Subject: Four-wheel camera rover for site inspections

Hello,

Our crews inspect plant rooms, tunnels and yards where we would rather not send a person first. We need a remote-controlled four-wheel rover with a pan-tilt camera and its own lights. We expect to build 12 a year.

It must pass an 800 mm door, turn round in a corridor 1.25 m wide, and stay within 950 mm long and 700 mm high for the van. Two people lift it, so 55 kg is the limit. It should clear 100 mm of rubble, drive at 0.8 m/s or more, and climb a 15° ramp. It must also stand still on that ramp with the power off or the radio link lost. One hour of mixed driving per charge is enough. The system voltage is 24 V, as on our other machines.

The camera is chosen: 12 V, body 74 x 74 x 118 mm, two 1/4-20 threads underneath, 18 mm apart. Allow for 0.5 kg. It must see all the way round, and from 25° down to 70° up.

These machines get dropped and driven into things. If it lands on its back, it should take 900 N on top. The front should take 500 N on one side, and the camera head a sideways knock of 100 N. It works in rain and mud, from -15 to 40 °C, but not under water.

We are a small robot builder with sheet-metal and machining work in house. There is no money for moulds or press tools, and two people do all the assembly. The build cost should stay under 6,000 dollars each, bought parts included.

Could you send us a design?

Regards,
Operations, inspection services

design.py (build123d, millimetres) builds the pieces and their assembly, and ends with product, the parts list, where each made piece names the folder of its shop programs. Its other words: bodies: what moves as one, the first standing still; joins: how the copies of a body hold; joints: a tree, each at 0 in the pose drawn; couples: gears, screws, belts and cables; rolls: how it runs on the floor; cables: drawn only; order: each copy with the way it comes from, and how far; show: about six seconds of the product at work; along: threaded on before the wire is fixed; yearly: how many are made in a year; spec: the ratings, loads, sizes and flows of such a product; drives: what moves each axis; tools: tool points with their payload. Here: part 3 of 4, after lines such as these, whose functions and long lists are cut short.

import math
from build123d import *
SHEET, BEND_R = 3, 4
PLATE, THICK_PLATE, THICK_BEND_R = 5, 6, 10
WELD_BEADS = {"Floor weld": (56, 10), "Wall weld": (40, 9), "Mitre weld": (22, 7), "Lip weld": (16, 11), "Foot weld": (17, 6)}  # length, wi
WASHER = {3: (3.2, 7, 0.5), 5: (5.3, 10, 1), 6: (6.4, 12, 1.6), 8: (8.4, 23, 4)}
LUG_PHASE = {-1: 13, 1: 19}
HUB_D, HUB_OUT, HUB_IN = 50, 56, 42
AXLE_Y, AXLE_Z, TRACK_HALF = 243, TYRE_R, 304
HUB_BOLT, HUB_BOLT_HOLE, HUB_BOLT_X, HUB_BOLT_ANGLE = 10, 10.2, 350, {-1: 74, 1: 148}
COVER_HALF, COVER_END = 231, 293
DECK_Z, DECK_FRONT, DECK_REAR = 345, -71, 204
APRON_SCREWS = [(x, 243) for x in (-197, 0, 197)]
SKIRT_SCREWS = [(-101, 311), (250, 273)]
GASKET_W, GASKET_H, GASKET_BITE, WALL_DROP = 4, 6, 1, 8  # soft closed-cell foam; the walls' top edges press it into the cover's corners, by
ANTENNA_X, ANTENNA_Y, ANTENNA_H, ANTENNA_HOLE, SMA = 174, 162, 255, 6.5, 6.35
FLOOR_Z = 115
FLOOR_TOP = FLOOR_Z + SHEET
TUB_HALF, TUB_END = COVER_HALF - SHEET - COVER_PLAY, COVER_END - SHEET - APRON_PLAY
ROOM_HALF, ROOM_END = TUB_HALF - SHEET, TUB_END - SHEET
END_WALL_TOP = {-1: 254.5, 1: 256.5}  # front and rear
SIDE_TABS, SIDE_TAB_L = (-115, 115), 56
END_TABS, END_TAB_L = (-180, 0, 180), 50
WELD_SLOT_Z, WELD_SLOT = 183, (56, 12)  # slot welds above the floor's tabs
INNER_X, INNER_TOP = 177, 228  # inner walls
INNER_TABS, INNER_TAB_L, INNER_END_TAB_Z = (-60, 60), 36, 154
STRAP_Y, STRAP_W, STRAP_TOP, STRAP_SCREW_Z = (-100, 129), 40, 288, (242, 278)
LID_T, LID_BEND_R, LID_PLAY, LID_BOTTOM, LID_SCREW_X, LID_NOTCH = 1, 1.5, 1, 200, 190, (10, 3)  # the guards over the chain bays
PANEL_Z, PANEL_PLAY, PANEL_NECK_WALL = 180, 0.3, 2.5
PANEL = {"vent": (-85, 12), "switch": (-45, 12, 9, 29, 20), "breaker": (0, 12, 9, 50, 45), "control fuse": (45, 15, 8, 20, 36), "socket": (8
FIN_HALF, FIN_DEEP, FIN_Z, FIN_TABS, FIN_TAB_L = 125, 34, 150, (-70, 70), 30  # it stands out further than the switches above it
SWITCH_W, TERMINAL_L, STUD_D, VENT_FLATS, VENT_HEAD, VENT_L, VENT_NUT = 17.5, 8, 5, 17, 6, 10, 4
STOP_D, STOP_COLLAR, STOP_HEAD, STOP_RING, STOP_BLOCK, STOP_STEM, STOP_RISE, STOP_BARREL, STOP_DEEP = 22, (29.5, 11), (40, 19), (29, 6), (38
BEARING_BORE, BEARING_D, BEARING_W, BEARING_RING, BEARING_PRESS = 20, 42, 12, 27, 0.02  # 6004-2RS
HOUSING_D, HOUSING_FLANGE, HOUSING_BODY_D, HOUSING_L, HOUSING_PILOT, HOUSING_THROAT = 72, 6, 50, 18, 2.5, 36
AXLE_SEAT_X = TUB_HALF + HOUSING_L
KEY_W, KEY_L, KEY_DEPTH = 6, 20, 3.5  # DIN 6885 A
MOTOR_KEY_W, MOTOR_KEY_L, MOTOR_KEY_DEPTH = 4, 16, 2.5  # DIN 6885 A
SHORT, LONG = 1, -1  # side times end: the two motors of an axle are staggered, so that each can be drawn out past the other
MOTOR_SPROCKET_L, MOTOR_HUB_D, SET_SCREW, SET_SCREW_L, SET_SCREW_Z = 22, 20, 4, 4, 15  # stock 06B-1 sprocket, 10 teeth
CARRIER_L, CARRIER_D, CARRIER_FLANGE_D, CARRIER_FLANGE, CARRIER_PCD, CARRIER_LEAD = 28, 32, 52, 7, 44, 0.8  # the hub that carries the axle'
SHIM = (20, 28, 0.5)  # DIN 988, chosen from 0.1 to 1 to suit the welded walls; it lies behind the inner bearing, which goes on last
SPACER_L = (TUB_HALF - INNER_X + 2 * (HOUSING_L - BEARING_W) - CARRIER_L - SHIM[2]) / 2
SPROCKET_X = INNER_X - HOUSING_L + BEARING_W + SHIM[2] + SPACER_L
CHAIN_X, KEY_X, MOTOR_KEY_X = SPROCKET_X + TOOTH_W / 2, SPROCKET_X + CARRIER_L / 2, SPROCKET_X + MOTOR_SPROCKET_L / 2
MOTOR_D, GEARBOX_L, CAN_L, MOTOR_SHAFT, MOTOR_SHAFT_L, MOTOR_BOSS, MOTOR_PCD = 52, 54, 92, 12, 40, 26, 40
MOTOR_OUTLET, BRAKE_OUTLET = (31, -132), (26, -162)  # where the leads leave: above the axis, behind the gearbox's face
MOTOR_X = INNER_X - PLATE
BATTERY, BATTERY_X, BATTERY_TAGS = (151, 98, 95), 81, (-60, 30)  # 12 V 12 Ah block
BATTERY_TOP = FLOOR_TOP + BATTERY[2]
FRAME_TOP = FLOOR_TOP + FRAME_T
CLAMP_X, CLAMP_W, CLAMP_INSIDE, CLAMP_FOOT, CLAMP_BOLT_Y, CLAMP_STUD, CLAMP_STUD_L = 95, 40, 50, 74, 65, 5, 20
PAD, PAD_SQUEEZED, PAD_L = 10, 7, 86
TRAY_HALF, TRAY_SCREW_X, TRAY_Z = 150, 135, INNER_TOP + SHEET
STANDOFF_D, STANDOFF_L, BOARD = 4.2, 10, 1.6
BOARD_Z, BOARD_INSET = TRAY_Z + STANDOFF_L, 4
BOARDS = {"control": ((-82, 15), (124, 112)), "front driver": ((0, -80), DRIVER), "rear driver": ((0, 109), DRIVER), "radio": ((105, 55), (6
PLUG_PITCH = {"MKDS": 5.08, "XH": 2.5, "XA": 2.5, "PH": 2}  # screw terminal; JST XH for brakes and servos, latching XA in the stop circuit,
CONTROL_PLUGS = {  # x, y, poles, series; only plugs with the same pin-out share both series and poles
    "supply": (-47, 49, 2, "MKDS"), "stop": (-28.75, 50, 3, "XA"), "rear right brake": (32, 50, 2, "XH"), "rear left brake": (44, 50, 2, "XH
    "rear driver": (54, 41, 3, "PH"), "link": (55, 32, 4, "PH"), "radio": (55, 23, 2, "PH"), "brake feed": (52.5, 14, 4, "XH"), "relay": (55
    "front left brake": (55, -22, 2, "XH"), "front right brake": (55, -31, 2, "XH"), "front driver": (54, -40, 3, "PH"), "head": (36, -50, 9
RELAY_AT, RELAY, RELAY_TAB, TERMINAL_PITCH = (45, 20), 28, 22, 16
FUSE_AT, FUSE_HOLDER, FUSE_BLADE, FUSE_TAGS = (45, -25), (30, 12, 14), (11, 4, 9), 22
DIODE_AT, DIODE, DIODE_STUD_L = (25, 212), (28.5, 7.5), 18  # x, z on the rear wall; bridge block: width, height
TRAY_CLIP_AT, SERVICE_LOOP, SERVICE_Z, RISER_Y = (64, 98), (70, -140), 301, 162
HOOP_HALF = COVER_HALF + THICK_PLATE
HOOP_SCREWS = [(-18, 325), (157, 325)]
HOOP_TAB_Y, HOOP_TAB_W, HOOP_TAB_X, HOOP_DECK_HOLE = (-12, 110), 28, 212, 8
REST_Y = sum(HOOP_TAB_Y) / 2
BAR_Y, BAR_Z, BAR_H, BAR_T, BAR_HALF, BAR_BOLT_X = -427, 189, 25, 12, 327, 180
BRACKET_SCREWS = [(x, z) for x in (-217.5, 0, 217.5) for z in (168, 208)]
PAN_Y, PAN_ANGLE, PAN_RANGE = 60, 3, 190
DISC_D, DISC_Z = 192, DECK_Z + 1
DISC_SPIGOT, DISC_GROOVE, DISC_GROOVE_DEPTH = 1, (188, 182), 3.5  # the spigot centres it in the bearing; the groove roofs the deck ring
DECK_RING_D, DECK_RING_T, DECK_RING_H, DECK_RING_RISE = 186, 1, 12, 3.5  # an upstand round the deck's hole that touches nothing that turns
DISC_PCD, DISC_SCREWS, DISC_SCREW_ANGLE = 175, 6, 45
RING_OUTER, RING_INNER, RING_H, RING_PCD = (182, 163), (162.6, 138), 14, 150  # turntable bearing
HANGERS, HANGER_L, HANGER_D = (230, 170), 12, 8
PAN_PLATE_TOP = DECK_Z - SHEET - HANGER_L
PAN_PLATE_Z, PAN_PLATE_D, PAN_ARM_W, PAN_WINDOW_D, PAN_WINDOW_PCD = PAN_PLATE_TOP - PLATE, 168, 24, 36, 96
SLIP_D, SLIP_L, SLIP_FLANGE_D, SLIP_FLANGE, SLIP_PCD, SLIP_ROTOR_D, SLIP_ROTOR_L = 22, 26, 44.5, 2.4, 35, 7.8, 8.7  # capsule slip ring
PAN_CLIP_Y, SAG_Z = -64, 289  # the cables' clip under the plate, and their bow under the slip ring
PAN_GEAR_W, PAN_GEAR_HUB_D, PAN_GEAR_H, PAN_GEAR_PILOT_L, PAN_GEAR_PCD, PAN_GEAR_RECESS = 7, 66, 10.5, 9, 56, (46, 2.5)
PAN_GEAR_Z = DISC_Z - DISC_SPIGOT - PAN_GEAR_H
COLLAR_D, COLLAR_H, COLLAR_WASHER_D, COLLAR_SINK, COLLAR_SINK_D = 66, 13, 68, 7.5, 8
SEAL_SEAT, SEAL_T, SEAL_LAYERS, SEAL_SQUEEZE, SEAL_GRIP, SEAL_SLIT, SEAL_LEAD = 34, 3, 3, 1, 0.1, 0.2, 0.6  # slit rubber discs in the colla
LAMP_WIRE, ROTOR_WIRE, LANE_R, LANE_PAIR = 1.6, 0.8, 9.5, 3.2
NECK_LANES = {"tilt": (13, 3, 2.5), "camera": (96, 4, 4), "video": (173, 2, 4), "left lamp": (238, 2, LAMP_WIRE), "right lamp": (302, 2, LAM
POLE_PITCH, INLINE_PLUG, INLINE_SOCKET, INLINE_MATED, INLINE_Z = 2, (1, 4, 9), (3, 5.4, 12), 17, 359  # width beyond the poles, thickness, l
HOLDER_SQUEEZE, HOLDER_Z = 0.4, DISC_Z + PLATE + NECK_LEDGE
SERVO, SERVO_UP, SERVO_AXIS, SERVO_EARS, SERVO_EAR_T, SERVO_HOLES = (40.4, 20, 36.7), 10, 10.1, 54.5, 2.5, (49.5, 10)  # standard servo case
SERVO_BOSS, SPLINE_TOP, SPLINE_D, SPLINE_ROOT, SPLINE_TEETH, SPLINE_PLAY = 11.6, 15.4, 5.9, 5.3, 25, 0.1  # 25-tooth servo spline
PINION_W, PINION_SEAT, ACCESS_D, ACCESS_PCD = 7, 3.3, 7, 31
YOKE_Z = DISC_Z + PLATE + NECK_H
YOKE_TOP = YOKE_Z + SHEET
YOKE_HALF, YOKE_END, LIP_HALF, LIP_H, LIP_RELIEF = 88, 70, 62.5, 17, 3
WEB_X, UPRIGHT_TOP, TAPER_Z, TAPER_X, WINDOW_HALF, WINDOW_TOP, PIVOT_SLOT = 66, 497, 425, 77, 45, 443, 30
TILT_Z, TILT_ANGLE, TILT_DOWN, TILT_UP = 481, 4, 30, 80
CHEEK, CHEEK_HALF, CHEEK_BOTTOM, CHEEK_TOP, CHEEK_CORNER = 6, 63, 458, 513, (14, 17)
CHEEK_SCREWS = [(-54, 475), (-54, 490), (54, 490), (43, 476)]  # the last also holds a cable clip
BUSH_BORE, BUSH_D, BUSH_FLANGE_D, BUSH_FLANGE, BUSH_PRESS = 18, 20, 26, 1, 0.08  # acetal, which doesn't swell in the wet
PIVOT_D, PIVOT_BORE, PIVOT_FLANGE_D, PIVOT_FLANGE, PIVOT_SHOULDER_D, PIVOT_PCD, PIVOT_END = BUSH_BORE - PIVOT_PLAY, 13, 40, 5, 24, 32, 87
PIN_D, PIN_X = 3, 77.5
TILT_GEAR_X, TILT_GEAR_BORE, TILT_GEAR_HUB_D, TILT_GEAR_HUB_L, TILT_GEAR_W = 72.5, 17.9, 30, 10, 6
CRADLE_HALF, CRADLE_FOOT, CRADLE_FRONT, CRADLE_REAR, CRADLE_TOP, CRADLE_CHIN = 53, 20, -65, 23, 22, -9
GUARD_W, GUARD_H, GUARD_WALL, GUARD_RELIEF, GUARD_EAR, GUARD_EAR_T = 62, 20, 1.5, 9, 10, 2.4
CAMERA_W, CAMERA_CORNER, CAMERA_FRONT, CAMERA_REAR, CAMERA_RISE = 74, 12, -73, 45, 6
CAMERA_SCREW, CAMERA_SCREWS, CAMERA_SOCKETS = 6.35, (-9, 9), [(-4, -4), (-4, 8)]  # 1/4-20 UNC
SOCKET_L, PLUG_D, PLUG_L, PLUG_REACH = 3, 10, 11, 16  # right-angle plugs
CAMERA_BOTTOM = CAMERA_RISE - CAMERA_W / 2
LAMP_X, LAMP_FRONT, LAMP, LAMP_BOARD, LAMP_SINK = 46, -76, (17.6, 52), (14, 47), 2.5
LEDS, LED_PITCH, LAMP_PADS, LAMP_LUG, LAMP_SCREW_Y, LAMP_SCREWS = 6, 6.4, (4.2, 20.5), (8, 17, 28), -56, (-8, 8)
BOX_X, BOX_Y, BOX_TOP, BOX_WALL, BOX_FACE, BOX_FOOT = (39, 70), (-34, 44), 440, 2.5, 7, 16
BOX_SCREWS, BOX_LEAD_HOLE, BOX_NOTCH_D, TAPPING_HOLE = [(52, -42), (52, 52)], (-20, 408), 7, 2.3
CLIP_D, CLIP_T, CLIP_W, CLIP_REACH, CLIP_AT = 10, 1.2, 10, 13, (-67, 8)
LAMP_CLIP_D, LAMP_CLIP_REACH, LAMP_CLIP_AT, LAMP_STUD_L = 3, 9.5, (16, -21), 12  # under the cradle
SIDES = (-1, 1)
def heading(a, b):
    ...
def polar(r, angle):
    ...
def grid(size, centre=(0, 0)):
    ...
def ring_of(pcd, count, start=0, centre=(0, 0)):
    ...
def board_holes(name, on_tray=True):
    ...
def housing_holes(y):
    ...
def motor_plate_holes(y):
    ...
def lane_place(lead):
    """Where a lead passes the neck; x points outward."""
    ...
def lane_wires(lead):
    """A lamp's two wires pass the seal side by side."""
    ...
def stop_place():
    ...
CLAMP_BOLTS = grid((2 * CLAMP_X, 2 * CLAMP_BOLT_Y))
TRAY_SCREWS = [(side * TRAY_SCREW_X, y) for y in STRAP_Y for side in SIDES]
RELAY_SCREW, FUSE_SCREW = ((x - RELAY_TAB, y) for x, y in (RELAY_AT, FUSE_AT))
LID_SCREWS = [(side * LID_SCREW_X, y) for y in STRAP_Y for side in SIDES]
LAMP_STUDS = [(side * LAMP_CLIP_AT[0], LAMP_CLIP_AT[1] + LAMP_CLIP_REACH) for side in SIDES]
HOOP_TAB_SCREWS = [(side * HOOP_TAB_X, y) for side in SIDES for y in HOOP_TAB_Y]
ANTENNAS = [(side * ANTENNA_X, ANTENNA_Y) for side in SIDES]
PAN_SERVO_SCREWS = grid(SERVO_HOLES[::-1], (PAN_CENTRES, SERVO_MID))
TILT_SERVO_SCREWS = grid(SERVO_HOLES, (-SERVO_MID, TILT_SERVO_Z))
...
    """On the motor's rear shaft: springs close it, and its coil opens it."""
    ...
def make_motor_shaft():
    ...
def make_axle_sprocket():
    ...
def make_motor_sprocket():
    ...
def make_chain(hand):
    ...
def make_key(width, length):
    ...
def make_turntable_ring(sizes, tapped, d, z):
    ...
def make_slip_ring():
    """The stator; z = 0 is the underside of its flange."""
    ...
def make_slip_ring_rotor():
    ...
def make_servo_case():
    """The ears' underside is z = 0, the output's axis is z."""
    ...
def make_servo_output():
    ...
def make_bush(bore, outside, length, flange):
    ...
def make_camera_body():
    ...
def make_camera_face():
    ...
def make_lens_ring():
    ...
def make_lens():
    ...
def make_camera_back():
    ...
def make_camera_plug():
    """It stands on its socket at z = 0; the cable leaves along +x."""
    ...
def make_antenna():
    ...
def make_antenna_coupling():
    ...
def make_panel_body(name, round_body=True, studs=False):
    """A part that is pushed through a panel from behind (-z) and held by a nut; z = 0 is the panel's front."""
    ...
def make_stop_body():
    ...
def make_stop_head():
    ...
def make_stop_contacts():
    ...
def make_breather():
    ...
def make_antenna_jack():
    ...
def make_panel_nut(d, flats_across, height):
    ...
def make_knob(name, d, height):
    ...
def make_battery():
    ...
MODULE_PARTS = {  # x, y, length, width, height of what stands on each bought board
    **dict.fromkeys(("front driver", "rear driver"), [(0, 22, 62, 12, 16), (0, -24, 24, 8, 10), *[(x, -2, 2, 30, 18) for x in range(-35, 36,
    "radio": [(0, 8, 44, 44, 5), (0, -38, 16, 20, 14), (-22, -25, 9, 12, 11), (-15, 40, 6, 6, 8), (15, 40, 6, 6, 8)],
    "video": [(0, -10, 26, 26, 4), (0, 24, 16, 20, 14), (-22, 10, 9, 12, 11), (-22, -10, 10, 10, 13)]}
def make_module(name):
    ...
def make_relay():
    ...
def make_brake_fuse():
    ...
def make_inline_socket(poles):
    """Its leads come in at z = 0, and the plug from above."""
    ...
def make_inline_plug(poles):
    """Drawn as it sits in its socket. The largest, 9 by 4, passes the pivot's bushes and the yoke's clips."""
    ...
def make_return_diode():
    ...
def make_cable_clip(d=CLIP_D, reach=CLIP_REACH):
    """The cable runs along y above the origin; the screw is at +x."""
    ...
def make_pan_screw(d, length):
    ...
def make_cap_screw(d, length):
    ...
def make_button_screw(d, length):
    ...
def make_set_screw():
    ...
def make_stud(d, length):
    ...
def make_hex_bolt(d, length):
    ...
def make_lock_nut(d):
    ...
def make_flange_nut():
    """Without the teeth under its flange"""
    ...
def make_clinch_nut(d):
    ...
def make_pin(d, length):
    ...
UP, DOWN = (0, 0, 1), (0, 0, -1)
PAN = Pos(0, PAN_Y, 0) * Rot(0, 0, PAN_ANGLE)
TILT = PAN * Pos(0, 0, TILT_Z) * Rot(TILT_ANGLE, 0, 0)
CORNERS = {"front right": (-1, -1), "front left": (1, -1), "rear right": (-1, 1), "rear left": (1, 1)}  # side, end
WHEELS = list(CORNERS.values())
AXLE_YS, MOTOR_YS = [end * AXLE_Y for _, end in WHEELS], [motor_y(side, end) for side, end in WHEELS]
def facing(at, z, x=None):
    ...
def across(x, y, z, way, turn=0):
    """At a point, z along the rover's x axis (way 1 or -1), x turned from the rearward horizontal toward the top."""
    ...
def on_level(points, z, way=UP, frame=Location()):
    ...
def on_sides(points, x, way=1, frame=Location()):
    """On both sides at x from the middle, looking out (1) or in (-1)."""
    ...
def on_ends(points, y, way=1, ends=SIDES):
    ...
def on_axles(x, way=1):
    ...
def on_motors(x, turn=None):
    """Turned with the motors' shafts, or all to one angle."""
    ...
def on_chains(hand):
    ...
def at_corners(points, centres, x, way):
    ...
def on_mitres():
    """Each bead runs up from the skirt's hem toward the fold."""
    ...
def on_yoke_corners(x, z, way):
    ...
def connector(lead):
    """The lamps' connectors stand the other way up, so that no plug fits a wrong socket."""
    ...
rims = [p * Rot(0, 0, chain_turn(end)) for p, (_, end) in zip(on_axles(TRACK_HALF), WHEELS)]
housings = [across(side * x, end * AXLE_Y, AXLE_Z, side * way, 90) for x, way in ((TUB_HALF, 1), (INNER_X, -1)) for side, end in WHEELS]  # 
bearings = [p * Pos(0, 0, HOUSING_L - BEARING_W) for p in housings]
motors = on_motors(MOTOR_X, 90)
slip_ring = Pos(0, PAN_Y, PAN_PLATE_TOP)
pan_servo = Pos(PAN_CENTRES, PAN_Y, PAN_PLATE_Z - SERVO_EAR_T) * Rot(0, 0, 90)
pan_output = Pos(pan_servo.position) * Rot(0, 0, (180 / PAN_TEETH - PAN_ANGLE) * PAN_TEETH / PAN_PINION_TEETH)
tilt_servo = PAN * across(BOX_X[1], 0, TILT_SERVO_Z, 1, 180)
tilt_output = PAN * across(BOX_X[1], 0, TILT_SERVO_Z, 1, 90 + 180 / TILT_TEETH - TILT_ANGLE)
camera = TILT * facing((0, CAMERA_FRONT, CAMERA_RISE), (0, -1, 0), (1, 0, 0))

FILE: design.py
camera_plugs = [TILT * facing((x, CAMERA_REAR + SOCKET_L, z), (0, 1, 0), (-1, 0, 0)) for x, z in CAMERA_SOCKETS]
lamps = [TILT * facing((side * LAMP_X, LAMP_FRONT, CAMERA_RISE), (0, -1, 0), (1, 0, 0)) for side in SIDES]
panel = {name: facing((x, TUB_END, PANEL_Z), (0, 1, 0), (1, 0, 0)) for name, (x, *_) in PANEL.items()}
stop = stop_place()
floor_bead_z = FLOOR_Z + WELD_BEADS["Floor weld"][1] / 2
diode = facing((DIODE_AT[0], ROOM_END, DIODE_AT[1]), (0, -1, 0), (1, 0, 0))
lamp_clips = [TILT * facing((side * LAMP_CLIP_AT[0], LAMP_CLIP_AT[1], CAMERA_BOTTOM - SHEET), DOWN, (0, 1, 0)) for side in SIDES]
lamp_connectors = [connector(f"{name} lamp") for name in ("right", "left")]
boards = {name: Pos(*centre, BOARD_Z) * Rot(0, 0, 180 * (name == "front driver")) for name, (centre, _) in BOARDS.items()}
clips = [PAN * Pos(*CLIP_AT, YOKE_TOP) * Rot(0, 0, 180), PAN * across(-WEB_X - CHEEK, CHEEK_SCREWS[3][0] + CLIP_REACH, CHEEK_SCREWS[3][1], -1, 180), Pos(*TRAY_CLIP_AT, TRAY_Z + SHEET) * Rot(0, 0, 180), Pos(0, PAN_Y + PAN_CLIP_Y, PAN_PLATE_Z) * Rot(180, 0, 0)]

# Fasteners; each goes in against its own z axis. Threads in metal get medium threadlocker; what passes through tub or deck is bedded in sealant.
places = {
    "Battery stud": on_level(CLAMP_BOLTS, FLOOR_Z),
    "Battery nut": on_level(CLAMP_BOLTS, FRAME_TOP + SHEET),
    "Side clinch nut": on_sides(SKIRT_SCREWS + HOOP_SCREWS, ROOM_HALF, -1),
    "End clinch nut": on_ends(APRON_SCREWS + BRACKET_SCREWS, ROOM_END, -1, [-1]) + on_ends(APRON_SCREWS, ROOM_END, -1, [1]),
    "Housing clinch nut": at_corners(housing_holes, AXLE_YS, ROOM_HALF, -1) + at_corners(housing_holes, AXLE_YS, INNER_X + SHEET, 1),
    "Housing screw": at_corners(housing_holes, AXLE_YS, TUB_HALF + HOUSING_FLANGE, 1) + at_corners(housing_holes, AXLE_YS, INNER_X - HOUSING_FLANGE, -1),
    "Motor clinch nut": at_corners(motor_plate_holes, MOTOR_YS, INNER_X + SHEET, 1),
    "Motor plate washer": at_corners(motor_plate_holes, MOTOR_YS, MOTOR_X, -1),
    "Motor plate screw": at_corners(motor_plate_holes, MOTOR_YS, MOTOR_X - WASHER[5][2], -1),
    "Motor screw": at_corners(lambda y: ring_of(MOTOR_PCD, 4, 45, (y, AXLE_Z)), MOTOR_YS, INNER_X, 1),
    "Sprocket screw": [screw for p in on_axles(SPROCKET_X) for screw in on_level(CARRIER_SCREWS, 0, DOWN, p)],
    "Set screw": [p * Location((0, MOTOR_SHAFT / 2 + SET_SCREW_L, SET_SCREW_Z), (-90, 0, 0)) for p in on_motors(SPROCKET_X)],
    "Motor key": [p * Location((MOTOR_SHAFT / 2 - MOTOR_KEY_DEPTH, 0, 0), (0, 90, 0)) for p in on_motors(MOTOR_KEY_X)],
    "Key": [p * Location((BEARING_BORE / 2 - KEY_DEPTH, 0, 0), (0, 90, 0)) for p in on_axles(KEY_X)],
    "Axle washer": on_axles(INNER_X - HOUSING_L, -1),
    "Axle screw": on_axles(INNER_X - HOUSING_L - WASHER[8][2], -1),
    "Hub bolt": [p * Location((-HUB_D / 2, 0, 0), (0, -90, 30)) for p in on_axles(HUB_BOLT_X)],
    "Hub nut": [p * Location((HUB_D / 2, 0, 0), (0, 90, 0)) for p in on_axles(HUB_BOLT_X)],
    "Strap clinch nut": [p for y in STRAP_Y for p in on_sides([(y, z) for z in STRAP_SCREW_Z], ROOM_HALF - SHEET, -1)],
    "Strap screw": on_sides([(y, z) for y in STRAP_Y for z in STRAP_SCREW_Z], TUB_HALF),
    "Tray clinch nut": on_level(TRAY_SCREWS, INNER_TOP, DOWN) + on_level([RELAY_SCREW, FUSE_SCREW, TRAY_CLIP_SCREW], TRAY_Z, DOWN),
    "Tray screw": on_level(TRAY_SCREWS, TRAY_Z + SHEET) + on_level([RELAY_SCREW, FUSE_SCREW], TRAY_Z + SHEET + 2) + [clips[2] * Pos(CLIP_REACH, 0, 2 * CLIP_T)],
    "Diode stud": [diode * Pos(0, 0, -SHEET)],
    "Diode nut": [diode * Pos(0, 0, DIODE[1])],
    "Chain guard clinch nut": on_level(LID_SCREWS, INNER_TOP, DOWN),

    "Chain guard screw": on_level(LID_SCREWS, TRAY_Z + LID_T),
    "Standoff": [p for name in BOARDS for p in on_level(board_holes(name), TRAY_Z)],
    "Board screw": [p for name in BOARDS for p in on_level(board_holes(name), BOARD_Z + BOARD)],
    "Cover screw": on_sides(SKIRT_SCREWS[:1], COVER_HALF) + on_ends(APRON_SCREWS, COVER_END),
    "Tail screw": on_sides(SKIRT_SCREWS[1:], COVER_HALF),  # hexagon heads: a spanner reaches them behind the tyres
    "Hoop screw": on_sides(HOOP_SCREWS, HOOP_HALF),
    "Rest clinch nut": on_level(HOOP_TAB_SCREWS, DECK_Z - 2 * SHEET, DOWN),
    "Hoop tab screw": on_level(HOOP_TAB_SCREWS, DECK_Z + THICK_PLATE),
    "Bracket screw": on_ends(BRACKET_SCREWS, TUB_END + SHEET, 1, [-1]),
    "Bumper washer": on_ends([(side * BAR_BOLT_X, BAR_Z) for side in SIDES], BAR_T - BAR_Y, 1, [-1]),
    "Bumper bolt": on_ends([(side * BAR_BOLT_X, BAR_Z) for side in SIDES], BAR_T - BAR_Y + WASHER[6][2], 1, [-1]),
    "Bumper nut": on_ends([(side * BAR_BOLT_X, BAR_Z) for side in SIDES], -BAR_Y - SHEET, -1, [-1]),
    "Hanger sleeve": on_level(grid(HANGERS, (0, PAN_Y)), PAN_PLATE_TOP),
    "Hanger screw": on_level(grid(HANGERS, (0, PAN_Y)), DECK_Z),
    "Ring screw": on_level(RING_SCREWS, PAN_PLATE_Z, DOWN, Pos(0, PAN_Y, 0)),
    "Slip ring screw": on_level(SLIP_SCREWS, SLIP_FLANGE, UP, slip_ring),
    "Pan servo washer": on_level(PAN_SERVO_SCREWS, PAN_PLATE_Z - SERVO_EAR_T, DOWN, Pos(0, PAN_Y, 0)),
    "Pan servo screw": on_level(PAN_SERVO_SCREWS, PAN_PLATE_Z - SERVO_EAR_T - WASHER[3][2], DOWN, Pos(0, PAN_Y, 0)),
    "Plate clip screw": [clips[3] * Pos(CLIP_REACH, 0, 2 * CLIP_T)],
    "Pinion screw": [p * Pos(0, 0, SPLINE_TOP - PINION_SEAT + PINION_W) for p in (pan_output, tilt_output)],
    "Gear screw": on_level(GEAR_SCREWS, PAN_GEAR_Z, DOWN, PAN),
    "Turntable screw": on_level(ring_of(DISC_PCD, DISC_SCREWS, DISC_SCREW_ANGLE), DISC_Z + PLATE, UP, PAN),
    "Collar screw": on_level(STACK_SCREWS, YOKE_TOP + SHEET + COLLAR_H - COLLAR_SINK, UP, PAN),
    "Servo housing screw": on_level(BOX_SCREWS, YOKE_Z, DOWN, PAN),
    "Servo housing nut": on_level(BOX_SCREWS, YOKE_TOP + SHEET, UP, PAN),
    "Tilt servo washer": [PAN * across(BOX_X[1] + SERVO_EAR_T, y, z, 1) for y, z in TILT_SERVO_SCREWS],
    "Tilt servo screw": [PAN * across(BOX_X[1] + SERVO_EAR_T + WASHER[3][2], y, z, 1) for y, z in TILT_SERVO_SCREWS],
    "Yoke clinch nut": on_sides(CHEEK_SCREWS, WEB_X - SHEET, -1, PAN) + on_level([CLIP_SCREW], YOKE_Z, DOWN, PAN),
    "Cheek screw": [PAN * across(side * (WEB_X + CHEEK), y, z, side) for side, points in ((-1, CHEEK_SCREWS[:3]), (1, CHEEK_SCREWS[::3])) for y, z in points],
    "Guard screw": [PAN * across(WEB_X + CHEEK + GUARD_EAR_T, y, z, 1) for y, z in GUARD_SCREWS],
    "Base clip screw": [clips[0] * Pos(CLIP_REACH, 0, 2 * CLIP_T)],
    "Cheek clip screw": [clips[1] * Pos(CLIP_REACH, 0, 2 * CLIP_T)],
    "Bush": on_sides([(0, TILT_Z)], WEB_X, -1, PAN),
    "Cable bush": [TILT * across(SHEET - CRADLE_HALF, 0, 0, 1), TILT * across(-PIVOT_END, 0, 0, -1)],
    "Pivot screw": on_sides(PIVOT_SCREWS, CRADLE_HALF + PIVOT_FLANGE, 1, TILT),
    "Lamp screw": on_sides([(LAMP_SCREW_Y, CAMERA_RISE + z) for z in LAMP_SCREWS], CRADLE_HALF, 1, TILT),
    "Camera screw": on_level([(0, y) for y in CAMERA_SCREWS], CAMERA_BOTTOM - SHEET, DOWN, TILT),
    "Gear pin": [TILT * Pos(PIN_X, 0, -TILT_GEAR_HUB_D / 2)],
    "Lamp clip stud": on_level(LAMP_STUDS, CAMERA_BOTTOM, DOWN, TILT),
    "Lamp clip nut": [p * Pos(LAMP_CLIP_REACH, 0, 2 * CLIP_T) for p in lamp_clips],
    "Floor weld": on_sides([(y, floor_bead_z) for y in SIDE_TABS], TUB_HALF) + [facing((x, end * TUB_END, floor_bead_z), (0, end, 0), (1, 0, 0)) for end in SIDES for x in END_TABS],
    "Wall weld": [facing((side * (INNER_X + SHEET / 2), end * TUB_END, INNER_END_TAB_Z), (0, end, 0), UP) for end in SIDES for side in SIDES],
    "Slot weld": on_sides([(y, WELD_SLOT_Z) for y in SIDE_TABS], TUB_HALF),
    "Mitre weld": on_mitres(),
    "Tab weld": [Pos(side * COVER_HALF, y, DECK_Z + THICK_PLATE) * Rot(0, 0, 180 * (side < 0)) for side in SIDES for y in HOOP_TAB_Y],
    "Lip weld": on_yoke_corners(LIP_HALF + LIP_RELIEF, YOKE_Z + LIP_H - WELD_BEADS["Lip weld"][0] / 2, UP),
    "Foot weld": on_yoke_corners(YOKE_HALF - WELD_BEADS["Foot weld"][0] / 2, YOKE_TOP, (1, 0, 0)),
}


def spread(shape, where):
    return [place * shape for place in (places[where] if isinstance(where, str) else where)]


if __name__ == "__main__":
    assembly = Compound(children=[
        Pos(0, 0, FLOOR_Z) * make_floor(),  # Floor-1
        *spread(make_side_wall(), [across(x, 0, 0, 1) for x in (-TUB_HALF, ROOM_HALF)]),  # Side wall
        *spread(make_inner_wall(), [across(side * INNER_X, 0, 0, side, 180 * (side < 0)) for side in SIDES]),  # Inner wall
        Plane.XZ.offset(ROOM_END).location * make_front_wall(),  # Front wall-1
        Plane.XZ.offset(-TUB_END).location * make_rear_wall(),  # Rear wall-1
        *spread(make_bay_tie(), [Rot(0, 0, 180 * (side < 0)) for side in SIDES]),  # Bay tie
        *spread(make_cover_rest(), [Pos(0, REST_Y, 0) * Rot(0, 0, 180 * (side < 0)) for side in SIDES]),  # Cover rest
        Pos(0, TUB_END, FIN_Z) * make_switch_guard(),  # Switch guard-1
        *spread(make_cross_strap(), [Pos(0, y, 0) for y in STRAP_Y]),  # Cross strap
        Pos(0, 0, TRAY_Z) * make_tray(),  # Tray-1
        Location() * make_right_chain_guard(),  # Right chain guard-1
        Location() * make_left_chain_guard(),  # Left chain guard-1
        Pos(0, 0, FLOOR_TOP) * make_battery_frame(),  # Battery frame-1
        *spread(make_battery_clamp(), [Pos(side * CLAMP_X, 0, 0) for side in SIDES]),  # Battery clamp
        *spread(make_battery_pad(), [Pos(side * CLAMP_X, 0, BATTERY_TOP + PAD_SQUEEZED - PAD) for side in SIDES]),  # Battery pad
        Location() * make_cover(),  # Cover-1
        *spread(make_side_gasket(), [across(x, 0, 0, 1) for x in (SHEET - COVER_HALF, COVER_HALF - SHEET - GASKET_W)]),  # Side gasket
        *spread(make_end_gasket(), [facing((0, end * (COVER_END - SHEET), END_WALL_TOP[end] - GASKET_BITE), (0, -end, 0), (end, 0, 0)) for end in SIDES]),  # End gasket
        Pos(0, PAN_Y, DECK_Z + DECK_RING_RISE - DECK_RING_H) * make_deck_ring(),  # Deck ring-1
        Location() * make_hoop(),  # Hoop-1
        *spread(make_hoop_tab(), [Pos(x, y, DECK_Z) * Rot(0, 0, 180 * (x < 0)) for x, y in HOOP_TAB_SCREWS]),  # Hoop tab
        Pos(0, 0, BAR_Z) * make_bumper_bracket(),  # Bumper bracket-1
        Pos(0, BAR_Y, BAR_Z) * make_bumper_bar(),  # Bumper bar-1
        *spread(make_weld_bead("Floor weld"), "Floor weld"),  # Floor weld
        *spread(make_weld_bead("Wall weld"), "Wall weld"),  # Wall weld
        *spread(make_slot_weld(), "Slot weld"),  # Slot weld
        *spread(make_weld_bead("Mitre weld"), "Mitre weld"),  # Mitre weld
        *spread(make_tab_weld(), "Tab weld"),  # Tab weld
        *spread(make_weld_bead("Lip weld"), "Lip weld"),  # Lip weld
        *spread(make_weld_bead("Foot weld"), "Foot weld"),  # Foot weld
        *spread(make_tyre(), [across(side * TRACK_HALF, end * AXLE_Y, AXLE_Z, 1, LUG_PHASE[end]) for side, end in WHEELS]),  # Tyre
        *spread(make_inner_tube(), rims),  # Inner tube
        *spread(make_rim(), rims),  # Rim
        *spread(make_axle(), on_axles(AXLE_SEAT_X)),  # Axle
        *spread(make_bearing_housing(), housings),  # Bearing housing
        *spread(make_bearing_ring(BEARING_RING + 0.2, BEARING_D, BEARING_D), bearings),  # Bearing outer ring
        *spread(make_bearing_ring(BEARING_BORE, BEARING_RING, BEARING_BORE), bearings),  # Bearing inner ring
        *spread(make_axle_spacer(), on_axles(SPROCKET_X + CARRIER_L) + on_axles(SPROCKET_X - SPACER_L)),  # Axle spacer
        *spread(make_ring(SHIM[0] + 0.1, *SHIM[1:]), on_axles(SPROCKET_X - SPACER_L - SHIM[2])),  # Axle shim
        *spread(make_sprocket_hub(), on_axles(SPROCKET_X)),  # Sprocket hub
        *spread(make_axle_sprocket(), on_axles(SPROCKET_X)),  # Axle sprocket
        *spread(make_motor_sprocket(), on_motors(SPROCKET_X)),  # Motor sprocket
        *spread(make_chain(SHORT), on_chains(SHORT)),  # Short chain
        *spread(make_chain(LONG), on_chains(LONG)),  # Long chain
        *spread(make_motor_plate(), on_motors(MOTOR_X, 0)),  # Motor plate
        *spread(make_gearmotor(), motors),  # Gearmotor
        *spread(make_motor_brake(), motors),  # Motor brake
        *spread(make_motor_shaft(), on_motors(MOTOR_X)),  # Motor shaft
        Pos(0, PAN_Y, PAN_PLATE_Z) * make_pan_plate(),  # Pan plate-1
        Pos(0, PAN_Y, PAN_PLATE_TOP) * make_turntable_ring(RING_INNER, RING_SCREWS, 4, 0),  # Fixed ring-1
        PAN * Pos(0, 0, DISC_Z - RING_H) * make_turntable_ring(RING_OUTER, ring_of(DISC_PCD, DISC_SCREWS, DISC_SCREW_ANGLE), 3, RING_H),  # Turning ring-1
        slip_ring * make_slip_ring(),  # Slip ring-1
        slip_ring * make_slip_ring_rotor(),  # Slip ring rotor-1
        PAN * Pos(0, 0, PAN_GEAR_Z + PAN_GEAR_RECESS[1]) * make_slip_ring_bush(),  # Slip ring bush-1
        pan_servo * make_servo_case(),  # Pan servo-1
        pan_output * make_servo_output(),  # Pan servo output-1
        pan_output * Pos(0, 0, SPLINE_TOP - PINION_SEAT) * make_pan_pinion(),  # Pan pinion-1
        PAN * Pos(0, 0, PAN_GEAR_Z) * make_pan_gear(),  # Pan gear-1
        PAN * Pos(0, 0, DISC_Z - DISC_SPIGOT) * make_turntable(),  # Turntable-1
        PAN * Pos(0, 0, DISC_Z + PLATE) * make_neck(),  # Neck-1
        PAN * Pos(0, 0, YOKE_Z) * make_yoke_base(),  # Yoke base-1
        PAN * Pos(0, 0, YOKE_TOP) * make_collar_washer(),  # Collar washer-1
        *spread(make_neck_seal(), [PAN * Pos(0, 0, YOKE_TOP + SHEET + COLLAR_H - SEAL_T * n) for n in range(SEAL_LAYERS, 0, -1)]),  # Neck seal
        PAN * Pos(0, 0, HOLDER_Z) * make_connector_holder(),  # Connector holder-1
        connector("tilt") * make_inline_socket(NECK_LANES["tilt"][1]),  # Servo lead socket-1
        connector("tilt") * make_inline_plug(NECK_LANES["tilt"][1]),  # Servo lead plug-1
        connector("camera") * make_inline_socket(NECK_LANES["camera"][1]),  # Camera lead socket-1
        connector("camera") * make_inline_plug(NECK_LANES["camera"][1]),  # Camera lead plug-1
        *spread(make_inline_socket(NECK_LANES["video"][1]), [connector("video"), *lamp_connectors]),  # Twin lead socket
        *spread(make_inline_plug(NECK_LANES["video"][1]), [connector("video"), *lamp_connectors]),  # Twin lead plug
        PAN * Pos(0, 0, YOKE_TOP + SHEET) * make_collar(),  # Collar-1
        PAN * make_right_upright(),  # Right upright-1
        PAN * make_left_upright(),  # Left upright-1
        *spread(make_cheek(), [PAN * across(x, 0, 0, 1) for x in (-WEB_X - CHEEK, WEB_X)]),  # Cheek
        PAN * make_servo_housing(),  # Servo housing-1
        tilt_servo * make_servo_case(),  # Tilt servo-1
        tilt_output * make_servo_output(),  # Tilt servo output-1
        tilt_output * Pos(0, 0, SPLINE_TOP - PINION_SEAT) * make_tilt_pinion(),  # Tilt pinion-1
        TILT * across(TILT_GEAR_X, 0, 0, 1, 270) * make_tilt_gear(),  # Tilt gear-1
        PAN * across(WEB_X + CHEEK, 0, 0, 1) * make_gear_guard(),  # Gear guard-1
        TILT * make_cradle(),  # Cradle-1
        TILT * across(-CRADLE_HALF, 0, 0, -1, 90) * make_cable_pivot(),  # Cable pivot-1
        TILT * across(CRADLE_HALF, 0, 0, 1, 90) * make_drive_pivot(),  # Drive pivot-1
        camera * make_camera_body(),  # Camera body-1
        camera * make_camera_face(),  # Camera face-1
        camera * make_lens_ring(),  # Lens ring-1
        camera * make_lens(),  # Lens-1
        camera * make_camera_back(),  # Camera back-1
        *spread(make_camera_plug(), camera_plugs),  # Camera plug
        *spread(make_lamp_housing(), lamps),  # Lamp housing
        *spread(make_lamp_board(), [p * Pos(0, 0, -LAMP_SINK) for p in lamps]),  # Lamp board
        *spread(make_cable_clip(), clips),  # Cable clip
        *spread(make_cable_clip(LAMP_CLIP_D, LAMP_CLIP_REACH), lamp_clips),  # Lamp clip
        *spread(make_antenna(), on_level(ANTENNAS, DECK_Z)),  # Antenna
        *spread(make_antenna_coupling(), on_level(ANTENNAS, DECK_Z)),  # Antenna coupling
        *spread(make_antenna_jack(), on_level(ANTENNAS, DECK_Z)),  # Antenna jack
        *spread(make_panel_nut(SMA, 11, 3), on_level(ANTENNAS, DECK_Z)),  # Antenna nut
        *spread(make_battery(), [Pos(side * BATTERY_X, 0, FLOOR_TOP) * Rot(0, 0, 180 * (side < 0)) for side in SIDES]),  # Battery
        boards["control"] * make_control_board(),  # Control board-1
        *spread(make_module("rear driver"), [boards["front driver"], boards["rear driver"]]),  # Motor driver
        boards["radio"] * make_module("radio"),  # Radio-1
        boards["video"] * make_module("video"),  # Video server-1
        Pos(*RELAY_AT, TRAY_Z + SHEET) * make_relay(),  # Relay-1
        Pos(*FUSE_AT, TRAY_Z + SHEET) * make_brake_fuse(),  # Brake fuse-1
        diode * make_return_diode(),  # Return diode-1
        panel["vent"] * make_breather(),  # Breather-1
        panel["vent"] * Pos(0, 0, -SHEET - VENT_NUT) * make_panel_nut(12, VENT_FLATS, VENT_NUT),  # Breather nut-1
        stop * make_stop_body(),  # Stop button body-1
        stop * make_stop_head(),  # Stop button head-1
        stop * Pos(0, 0, -SHEET - STOP_RING[1]) * make_ring(STOP_D, *STOP_RING),  # Stop button nut-1
        stop * make_stop_contacts(),  # Stop button contacts-1
        panel["switch"] * make_panel_body("switch", False),  # Main switch body-1
        panel["switch"] * make_panel_nut(12, 14, 2.5),  # Main switch nut-1
        panel["switch"] * make_knob("switch", 6, 17.5),  # Main switch lever-1
        panel["breaker"] * make_panel_body("breaker", False, True),  # Main breaker body-1
        panel["breaker"] * make_panel_nut(12, 14, 2.5),  # Main breaker nut-1
        panel["breaker"] * make_knob("breaker", 6, 17.5),  # Main breaker lever-1
        panel["control fuse"] * make_panel_body("control fuse"),  # Control fuse body-1
        panel["control fuse"] * make_panel_nut(15, 19, 3),  # Control fuse nut-1
        panel["control fuse"] * make_knob("control fuse", 15, 10),  # Control fuse cap-1
        panel["socket"] * make_panel_body("socket"),  # Charging socket body-1
        panel["socket"] * make_panel_nut(16, 18, 2),  # Charging socket nut-1
        panel["socket"] * make_knob("socket", 19, 5),  # Charging socket cap-1
        *spread(make_stud(CLAMP_STUD, CLAMP_STUD_L), "Battery stud"),  # Battery stud
        *spread(make_lock_nut(5), "Battery nut"),  # Battery nut
        *spread(make_clinch_nut(4), "Side clinch nut"),  # Side clinch nut
        *spread(make_clinch_nut(4), "End clinch nut"),  # End clinch nut
        *spread(make_clinch_nut(5), "Housing clinch nut"),  # Housing clinch nut
        *spread(make_cap_screw(5, 12), "Housing screw"),  # Housing screw
        *spread(make_clinch_nut(5), "Motor clinch nut"),  # Motor clinch nut
        *spread(make_ring(*WASHER[5]), "Motor plate washer"),  # Motor plate washer
        *spread(make_cap_screw(5, 12), "Motor plate screw"),  # Motor plate screw
        *spread(make_cap_screw(5, 12), "Motor screw"),  # Motor screw
        *spread(make_cap_screw(4, 12), "Sprocket screw"),  # Sprocket screw
        *spread(make_set_screw(), "Set screw"),  # Set screw
        *spread(make_key(MOTOR_KEY_W, MOTOR_KEY_L), "Motor key"),  # Motor key
        *spread(make_key(KEY_W, KEY_L), "Key"),  # Key
        *spread(make_ring(*WASHER[8]), "Axle washer"),  # Axle washer
        *spread(make_cap_screw(8, 20), "Axle screw"),  # Axle screw
        *spread(make_hex_bolt(HUB_BOLT, 65), "Hub bolt"),  # Hub bolt
        *spread(make_flange_nut(), "Hub nut"),  # Hub nut
        *spread(make_clinch_nut(3), "Strap clinch nut"),  # Strap clinch nut
        *spread(make_pan_screw(3, 8), "Strap screw"),  # Strap screw
        *spread(make_clinch_nut(4), "Tray clinch nut"),  # Tray clinch nut
        *spread(make_pan_screw(4, 10), "Tray screw"),  # Tray screw
        *spread(make_stud(4, DIODE_STUD_L), "Diode stud"),  # Diode stud
        *spread(make_lock_nut(4), "Diode nut"),  # Diode nut
        *spread(make_clinch_nut(4), "Chain guard clinch nut"),  # Chain guard clinch nut
        *spread(make_pan_screw(4, 8), "Chain guard screw"),  # Chain guard screw
        *spread(make_ring(3, STANDOFF_D, STANDOFF_L), "Standoff"),  # Standoff
        *spread(make_pan_screw(3, 8), "Board screw"),  # Board screw
        *spread(make_pan_screw(4, 10), "Cover screw"),  # Cover screw
        *spread(make_hex_bolt(4, 10), "Tail screw"),  # Tail screw
        *spread(make_pan_screw(4, 16), "Hoop screw"),  # Hoop screw
        *spread(make_clinch_nut(6), "Rest clinch nut"),  # Rest clinch nut
        *spread(make_pan_screw(6, 20), "Hoop tab screw"),  # Hoop tab screw
        *spread(make_pan_screw(4, 10), "Bracket screw"),  # Bracket screw
        *spread(make_ring(*WASHER[6]), "Bumper washer"),  # Bumper washer
        *spread(make_hex_bolt(6, 25), "Bumper bolt"),  # Bumper bolt
        *spread(make_lock_nut(6), "Bumper nut"),  # Bumper nut
        *spread(make_ring(3.2, HANGER_D, HANGER_L), "Hanger sleeve"),  # Hanger sleeve
        *spread(make_pan_screw(3, 20), "Hanger screw"),  # Hanger screw
        *spread(make_cap_screw(4, 12), "Ring screw"),  # Ring screw
        *spread(make_pan_screw(3, 8), "Slip ring screw"),  # Slip ring screw
        *spread(make_ring(*WASHER[3]), "Pan servo washer"),  # Pan servo washer
        *spread(make_pan_screw(3, 8), "Pan servo screw"),  # Pan servo screw
        *spread(make_pan_screw(4, 8), "Plate clip screw"),  # Plate clip screw
        *spread(make_pan_screw(3, 8), "Pinion screw"),  # Pinion screw
        *spread(make_button_screw(4, 16), "Gear screw"),  # Gear screw
        *spread(make_pan_screw(3, 12), "Turntable screw"),  # Turntable screw
        *spread(make_cap_screw(4, 40), "Collar screw"),  # Collar screw
        *spread(make_pan_screw(3, 20), "Servo housing screw"),  # Servo housing screw
        *spread(make_lock_nut(3), "Servo housing nut"),  # Servo housing nut
        *spread(make_ring(*WASHER[3]), "Tilt servo washer"),  # Tilt servo washer
        *spread(make_pan_screw(2.9, 9.5), "Tilt servo screw"),  # Tilt servo screw
        *spread(make_clinch_nut(4), "Yoke clinch nut"),  # Yoke clinch nut
        *spread(make_pan_screw(4, 12), "Cheek screw"),  # Cheek screw
        *spread(make_pan_screw(4, 14), "Guard screw"),  # Guard screw
        *spread(make_pan_screw(4, 8), "Base clip screw"),  # Base clip screw
        *spread(make_pan_screw(4, 14), "Cheek clip screw"),  # Cheek clip screw
        *spread(make_bush(BUSH_BORE, BUSH_D + BUSH_PRESS, CHEEK - 0.5, BUSH_FLANGE_D), "Bush"),  # Bush
        *spread(make_bush(10.5, PIVOT_BORE - 0.1, 6, 16), "Cable bush"),  # Cable bush
        *spread(make_cap_screw(3, 8), "Pivot screw"),  # Pivot screw
        *spread(make_pan_screw(2.9, 9.5), "Lamp screw"),  # Lamp screw
        *spread(make_pan_screw(CAMERA_SCREW, 9.5), "Camera screw"),  # Camera screw
        *spread(make_pin(PIN_D, TILT_GEAR_HUB_D), "Gear pin"),  # Gear pin
        *spread(make_stud(4, LAMP_STUD_L), "Lamp clip stud"),  # Lamp clip stud
        *spread(make_lock_nut(4), "Lamp clip nut"),  # Lamp clip nut
    ])


# ---- The product

def made(name, material, finish="aluminium", **more):
    return {name: {"folder": name.lower().replace(" ", "_"), "material": material, "finish": finish, **more}}


def unit(bought, material, parts, **more):
    """The parts of a bought unit: name, finish, grams and, if it has them, threads."""
    return {name: {"bought": bought, "material": material, "finish": finish, "grams": grams, **({"threads": threads[0]} if threads else {}), **more} for name, finish, grams, *threads in parts}


def standard(bought, *names):
    return {name: {"bought": bought} for name in names}


def thread(d, pitch, z0, z1, points=((0, 0),), male=False):
    return [{"male": male, "d": d, "pitch": pitch, "from": [x, y, z0], "to": [x, y, z1]} for x, y in points]


def panel_unit(bought, name, place, nut, finish, grams, knob=None, screwed_in=False):
    _, d, neck, *_ = PANEL[place]
    inside = lambda male: thread(d - 2 * PANEL_NECK_WALL, 1, 0 if male else -SHEET, neck, male=male) if screwed_in else []
    parts = [(f"{name} body", finish, grams, thread(d, 1, 0, neck, male=True) + inside(False)), (f"{name} nut", "nickel", round(d * nut / 25, 1), thread(d, 1, 0, nut))]
    return unit(bought, "pa6 and brass", parts + ([(*knob, inside(True))] if knob else []))


def copies(name, numbers=None):
    return [f"{name}-{n}" for n in numbers or range(1, len(places[name]) + 1)]


def block(k, size):
    """The numbers of the k-th set of that many copies."""
    return range((k - 1) * size + 1, k * size + 1)


def put(what, way=UP, travel=60, **more):
    return {"put": [what] if isinstance(what, str) else what, "from": list(way), "travel": travel, **more}


def lead_in(what, *path):
    return {"put": [what] if isinstance(what, str) else what, "path": [list(move) for move in path]}


def first(*what):
    return {"put": list(what)}


def group(name, *steps):
    return {"group": name, "steps": list(steps)}

def fit(name, numbers=None, travel=25, way=1):
    """Steps that put fasteners in along their own axes, one step for each direction."""
    steps = {}
    for n in numbers or range(1, len(places[name]) + 1):
        steps.setdefault(tuple(round(way * v, 6) + 0 for v in Plane(places[name][n - 1]).z_dir), []).append(f"{name}-{n}")
    return [put(names, axis, travel) for axis, names in steps.items()]


def at(frame, *point):
    return (frame * Pos(*point)).position


def along(frame, *way):
    return at(frame, *way) - frame.position


def rounded(corners, radius):
    """Points and directions of a cable that runs through corners (body, point) and bends at that radius."""
    ways = [heading(a, b) for (_, a), (_, b) in zip(corners, corners[1:])]
    lengths = [(Vector(b) - Vector(a)).length for (_, a), (_, b) in zip(corners, corners[1:])]
    wanted = [0, *(radius * math.tan(math.radians(u.get_angle(v)) / 2) for u, v in zip(ways, ways[1:])), 0]
    shares = [1, *(min(1, 0.97 * length / (p + q)) for length, p, q in zip(lengths, wanted, wanted[1:])), 1]
    points = [(corners[0][0], Vector(corners[0][1]), ways[0])]
    for k, (body, corner) in enumerate(corners[1:-1], 1):
        back = wanted[k] * min(shares[k], shares[k + 1])
        points += [(body, Vector(corner) - ways[k - 1] * back, ways[k - 1]), (body, Vector(corner) + ways[k] * back, ways[k])]
    return points + [(corners[-1][0], Vector(corners[-1][1]), ways[-1])]


def cable(d, colour, *corners):
    corners = [c if isinstance(c, tuple) and isinstance(c[0], str) else ("frame", c) for c in corners]
    return {"d": d, "finish": f"{colour} rubber", "through": [[body, list(p), list(way)] for body, p, way in rounded(corners, 4 * d)]}


def over(point, z):
    return Vector(Vector(point).X, Vector(point).Y, z)


def arch(d, colour, a, b, z, *between):
    """A cable from one upright terminal to another, carried at height z."""
    return cable(d, colour, a, over(a, z), *[Vector(*p, z) for p in between], over(b, z), b)


def pin(plug, number=None):
    x, y, poles, series = CONTROL_PLUGS[plug]
    return at(boards["control"], x + (0 if number is None else (number - (poles + 1) / 2) * PLUG_PITCH[series]), y, BOARD)


def socket(name, part, offset=0):
    x, y, _, _, height = MODULE_PARTS[name][part]
    return at(boards[name], x + offset, y, BOARD + height)


def tag(name, side):
    *_, flange, behind = PANEL[name]
    return at(panel[name], side * flange / 4, 0, -SHEET - behind - TERMINAL_L)


def relay_tag(i, j):
    return Vector(*RELAY_AT, TRAY_Z + SHEET + RELAY + TERMINAL_L) + Vector(i, j) * (TERMINAL_PITCH / 2)


def diode_tag(i):
    return at(diode, i * TERMINAL_PITCH / 2, i * TERMINAL_PITCH / 2, DIODE[1] + TERMINAL_L)


def fuse_tag(i):
    return Vector(FUSE_AT[0] + i * FUSE_TAGS / 2, FUSE_AT[1], TRAY_Z + SHEET + FUSE_HOLDER[2] + TERMINAL_L)


def supply_of(driver, pole):
    return socket(driver, 0, 5 * pole)


def battery_tag(side, end):
    return Vector(side * (BATTERY_X + BATTERY_TAGS[0]), end * (BATTERY_TAGS[1] + 4), BATTERY_TOP + 3.5)


def between_tags(d, start, end, drop=0):
    """From one tag on the rear wall to another, in a bow that hangs so much lower."""
    y = min(start.Y, end.Y) - 14
    return cable(d, "red", start, Vector(start.X, y, PANEL_Z), *[Vector(p.X, y, PANEL_Z - drop) for p in (start, end) if drop], Vector(end.X, y, PANEL_Z), end)


def along_the_tray(lane, behind, before, z):
    """From behind the tray, in its lane through the tray's clip, and up to z."""
    held = at(clips[2], lane, 0, CLIP_D / 2 + CLIP_T)
    return [Vector(held.X, behind, held.Z), Vector(held.X, before, held.Z), Vector(held.X, before, z)]


def riser(start, z):
    """Up from a motor, round the end of the tray if it lies under it."""
    if abs(start.Y) > RISER_Y:
        return [start, over(start, z)]
    clear = Vector(start.X, math.copysign(RISER_Y, start.Y))
    return [start, over(start, 207), over(clear, 207), over(clear, z)]


def motor_leads(name, motor):
    """Red and black from a channel of its own, and the brake's twin lead."""
    (side, end), driver, leads = CORNERS[name], name.split()[0] + " driver", []
    for pole, colour, terminal in ((1, "red", 25), (-1, "black", 15)):
        goal, z = socket(driver, 0, side * end * terminal), 276 + 2 * pole
        leads.append(cable(3, colour, *riser(at(motor, MOTOR_OUTLET[0], 0, MOTOR_OUTLET[1] + 3 * pole), z), over(goal, z), goal))
    start, goal, z = at(motor, BRAKE_OUTLET[0], 0, BRAKE_OUTLET[1]), pin(f"{name} brake"), 269 + 1.5 * side
    return [*leads, cable(2.5, "grey", *riser(start, z), Vector(start.X, goal.Y + end * 32, z), over(goal, z), goal)]


def stop_lead(number):
    """With slack enough to stand the cover aside."""
    side, goal, z = 2 * number - 3, pin("stop", number), 252 + 3 * number
    start, bend = (at(stop, side * (STOP_BLOCK[0] / 2 - 5), 0, -STOP_DEEP - reach) for reach in (0, 22 - 4 * number))
    return cable(1.6, "blue", start, bend, Vector(start.X - 40, 185, z), Vector(60, 260, z), Vector(-60, 260, z), Vector(goal.X, 190, 274), over(goal, 274), goal)


def service_loop(lane, end, rise=0):
    """In its lane through the clip under the pan plate, then round a loop that lets the cover be stood aside, to an upright terminal."""
    (u, v), side, z = lane, math.copysign(1, end.X), SERVICE_Z + rise
    held = at(clips[3], u, 0, CLIP_D / 2 + CLIP_T - v)
    return [held + Vector(0, 18, 0), held - Vector(0, 25, 0), Vector(u, SERVICE_LOOP[1], z), Vector(side * SERVICE_LOOP[0], SERVICE_LOOP[1], z), over(end, z), end]


def from_slip_ring(d, colour, lane, end):
    start = at(slip_ring, 2 * lane[0], 0, SLIP_FLANGE - SLIP_L)
    return cable(d, colour, start, over(start, SAG_Z), Vector(start.X, PAN_Y - 26, SAG_Z), *service_loop(lane, end))


def down_the_neck(lead, top=408, wire=0):
    """In its lane through the collar's seal, and into its connector."""
    y, lane = lane_wires(lead)[wire], PAN * lane_place(lead)
    below = [(0, y, YOKE_TOP + SHEET + COLLAR_H - SEAL_LAYERS * SEAL_T - 1), (0, y / LANE_PAIR * POLE_PITCH, INLINE_Z + INLINE_MATED)] if y else [(0, 0, INLINE_Z + INLINE_MATED)]
    return [("pan", at(lane, *p)) for p in [(0, y, top), *below]]


def rotor_wire(lead, pole):
    """One of the slip ring's own wires, with a turn of slack that lets its connector be drawn up out of the collar."""
    angle, poles, _ = NECK_LANES[lead]
    off, rotor = pole - (poles - 1) / 2, PAN_PLATE_TOP + SLIP_FLANGE + SLIP_ROTOR_L
    start, end = polar(2.2 - off * ROTOR_WIRE, -400), Vector(LANE_R, off * POLE_PITCH)
    turn = [over(polar(LANE_R - off * ROTOR_WIRE, a), rotor + 14 + a / 40) for a in range(-330, -30, 45)]
    return cable(ROTOR_WIRE, "white", *[("pan", at(PAN * Rot(0, 0, angle), *p)) for p in (over(start, rotor), over(start, rotor + 5), *turn, over(end, INLINE_Z - 4), over(end, INLINE_Z))])


def into_terminal(number, z):
    """Down behind the control board and into a mouth of its supply terminal."""
    x, y, _, series = CONTROL_PLUGS["supply"]
    mouth = at(boards["control"], x + (1.5 - number) * PLUG_PITCH[series], y + 5.2, BOARD + 4)
    return [over(mouth + Vector(0, 16, 0), z), mouth + Vector(0, 16, 0), mouth]


def camera_cable(k, lead):
    """Out through the hollow pivot, round the two clips of the yoke and down the neck; it is threaded that way, small plug first."""
    s, (x, z), y = 2 * k - 1, CAMERA_SOCKETS[k], CAMERA_REAR + SOCKET_L + PLUG_L / 2
    gap, wall, loop = -CAMERA_W / 2 - 2.3, -(WEB_X + CHEEK + CLIP_D / 2 + CLIP_T), CHEEK_SCREWS[3][0] + CLIP_REACH
    low, top = YOKE_TOP + CLIP_D / 2 + CLIP_T, 410 + 2.2 * s
    on_tilt = [(x - PLUG_REACH, y, z), (gap - 4, y, z), (gap, 24, 2.2 * s), (gap, 0, 2.2 * s)]
    on_pan = [(-103 + s, 0, TILT_Z + 2.2 * s), (-92, 29 - 1.5 * s, TILT_Z - 2 + 3 * s), (-86, 28 - 2.2 * s, 514 + 2.2 * s), (wall, loop + 2.2 * s, 514 + 2.2 * s), (wall, loop + 2.2 * s, 440), (-76, 38 + 3 * s, low + 14 - 2 * s), (CLIP_AT[0] + 2.2 * s, 24, low), (CLIP_AT[0] + 2.2 * s, -14 + 2 * s, low), (-44, -14 + 4 * s, low + 6), (-28, -3 + 4 * s, top)]
    return cable(4, "light grey", *[("tilt", at(TILT, *p)) for p in on_tilt], *[("pan", at(PAN, *p)) for p in on_pan], *down_the_neck(lead, top))


def twisted(d, colours, start, finish, before, after):
    """Leads that are twisted together from start to finish (body, point); before and after give each one's other points."""
    line, leads = Vector(finish[1]) - Vector(start[1]), []
    plane, steps = Plane(start[1], z_dir=line), 6
    for k, colour in enumerate(colours):
        head, tail = rounded(before(k) + [start], 4 * d)[:-1], rounded([finish] + after(k), 4 * d)[1:]
        turns = [90 * n + 45 + 360 * k / len(colours) for n in range(1, steps)]
        coil = [(start[0], plane.from_local_coords(polar(0.6 * d, a) + Vector(0, 0, line.length * n / steps)), along(plane.location, *(polar(0.6 * d * math.pi / 2, a + 90) + Vector(0, 0, line.length / steps))).normalized()) for n, a in enumerate(turns, 1)]
        leads.append({"d": d, "finish": f"{colour} rubber", "through": [[body, list(p), list(way)] for body, p, way in head + coil + tail]})
    return leads


def lamp_leads(side, name):
    """They rise from the collar in a forward bow and loop back under the camera, the slack for the tilt; from the cradle's clip they run up the camera's side, above the servo's housing."""
    lamp, x, clip = lamps[side > 0], -3.2 * side, LAMP_CLIP_AT[1]
    under = CAMERA_BOTTOM - SHEET - CLIP_T - LAMP_CLIP_D / 2

    def to_lamp(k):
        e, pad = side * (0.5 - k) * LAMP_WIRE, (k - 0.5) * LAMP_PADS[0]
        loop = [(23 + x, -64 - x, under - 3 + e), (4 * side, -64 - x, under + e), (4 * side, clip, under + e)]
        onward = [(side * 28, clip, under + e), (side * (35 - e), -30, -28 + e), (side * (43 - e), -35, -13), (side * LAMP_X + pad, -48, -12)]
        return [("tilt", at(TILT, *p)) for p in loop + onward] + [("tilt", at(lamp, pad, -LAMP_PADS[1], z)) for z in (-17, -LAMP_SINK)]

    return twisted(LAMP_WIRE, ("red", "yellow"), ("pan", at(PAN, 3 + 1.3 * x, -15, 404.5)), ("pan", at(PAN, 19 + x, -29, 418)), lambda k: down_the_neck(f"{name} lamp", 399, k)[::-1], to_lamp)


def servo_lead(frame):
    return at(frame, SERVO_AXIS, 0, SERVO_UP - SERVO[2] + 6)


def coax(side):
    """With slack enough to stand the cover aside."""
    jack, end, z = Vector(side * ANTENNA_X, ANTENNA_Y, DECK_Z - 10), socket("radio", 3 + (side > 0)), 300
    slack = [(160, -60), (end.X, -60)] if side > 0 else [(-130, 220), (end.X, 220)]
    return cable(2.8, "black", jack, over(jack, z), *[Vector(*p, z) for p in slack], over(end, z), end)


SHEET_ALLOY, BAR_ALLOY, ACETAL = "aluminium 5052-H32", "aluminium 6061-T6", "acetal (POM)"
WHEEL_SET = "tiller wheel 13 inch: lug tyre, inner tube and steel rim with 32 mm hub"
GEARMOTOR = "planetary gear motor 52 mm, 24 V, 26:1, 136 rpm, 4.4 N m, 4.5 A, keyed shaft, with spring-applied brake 0.25 N m, 24 V 6 W"
SLIP_RING = "capsule slip ring 22 mm with flange, 12 ways of 2 A"
CAMERA = "zoom camera 12 V 4 W, zoom and focus by RS-485, with right-angle plugs"
HEAVY = 4.5  # lead of 6 mm2
PAN_AXIS, TILT_AXIS = UP, along(PAN, 1, 0, 0)
DRIVES = list(enumerate(CORNERS.items(), 1))
SEALS = copies("Neck seal", range(1, SEAL_LAYERS + 1))
CONNECTORS = [[f"{lead} lead {half}-{n}" for half in ("socket", "plug")] for lead, n in (("Servo", 1), ("Camera", 1), ("Twin", 1), ("Twin", 2), ("Twin", 3))]


def chain_of(side, end):
    return f"{'Short' if side * end == SHORT else 'Long'} chain-{1 + (end > 0)}"


def wall_steps(n, side):
    """The clinch nuts of one side go into its loose walls and its rest."""
    return [
        group(f"inner wall {n}", first(f"Inner wall-{n}"), *fit("Motor clinch nut", [*block(n, 4), *block(n + 2, 4)]), *fit("Housing clinch nut", [*block(n + 4, 3), *block(n + 6, 3)])),
        group(f"rest {n}", first(f"Cover rest-{n}"), *fit("Rest clinch nut", block(n, 2))),
        group(f"side wall {n}", first(f"Side wall-{n}"), *fit("Side clinch nut", block(n, 4)), *fit("Housing clinch nut", [*block(n, 3), *block(n + 2, 3)]), put(f"@rest {n}", (-side, 0, 0)))]


def drive_steps(k, side):
    """One corner: the axle is pushed through its sprocket while both walls' holes are open; spacer, shim and inner bearing follow from the middle room."""
    out, back = Vector(side, 0, 0), Vector(-side, 0, 0)
    rings = lambda n: [f"Bearing outer ring-{n}", f"Bearing inner ring-{n}"]
    return [
        group(f"sprocket {k}", first(f"Sprocket hub-{k}"), put(f"Axle sprocket-{k}", back, 20), *fit("Sprocket screw", block(k, 4))),
        group(f"outer bearing {k}", first(f"Bearing housing-{k}"), put(rings(k), out, 20)),
        group(f"axle {k}", first(f"Axle-{k}"), put(f"@outer bearing {k}", back, 100), put(f"Axle spacer-{k}", back, 90), *fit("Key", [k])),
        group(f"inner bearing {k}", first(f"Bearing housing-{k + 4}"), put(rings(k + 4), back, 20)),
        put(f"@sprocket {k}", UP, 200), put(f"@axle {k}", out, 100), *fit("Housing screw", block(k, 3)),
        *[lead_in(what, back * 35, (0, 0, 200)) for what in (f"Axle spacer-{k + 4}", f"Axle shim-{k}", f"@inner bearing {k}")],
        *fit("Housing screw", block(k + 4, 3)), *fit("Axle washer", [k]), *fit("Axle screw", [k])]


def motor_steps(k, side, end):
    out = Vector(side, 0, 0)
    return [
        group(f"motor {k}", first(f"Gearmotor-{k}", f"Motor brake-{k}", f"Motor shaft-{k}"), put(f"Motor plate-{k}", out, 45), *fit("Motor screw", block(k, 4), 45), *fit("Motor key", [k]), put(f"Motor sprocket-{k}", out, 25), *fit("Set screw", [k])),
        lead_in(f"@motor {k}", out * -40, (0, 0, 220)),
        *[lead_in(copies(name, block(k, 4)[i:i + 2]), out * -25, (0, way * 12, 0), (0, 0, 220)) for name in ("Motor plate washer", "Motor plate screw") for i, way in ((0, -1), (2, 1))],
        {"put": [chain_of(side, end)], "in_place": "threaded"}]


def panel_steps(name, *caps, lever=()):
    return [lead_in([f"{name} body-1", *lever], (0, -32, 0), (0, 0, 150)), *[put(c, (0, 1, 0), 30) for c in (f"{name} nut-1", *caps)]]


product = {
    "name": "Four-wheel camera inspection rover",
    "yearly": 12,
    "pieces": {
        **{name: entry for piece in ("Floor", "Side wall", "Inner wall", "Front wall", "Rear wall", "Cross strap", "Tray", "Right chain guard", "Left chain guard", "Bay tie", "Cover rest", "Switch guard", "Battery clamp", "Cover", "Deck ring", "Hoop", "Hoop tab", "Bumper bracket", "Motor plate", "Pan plate", "Turntable", "Yoke base", "Collar washer", "Right upright", "Left upright", "Cradle") for name, entry in made(piece, SHEET_ALLOY).items()},
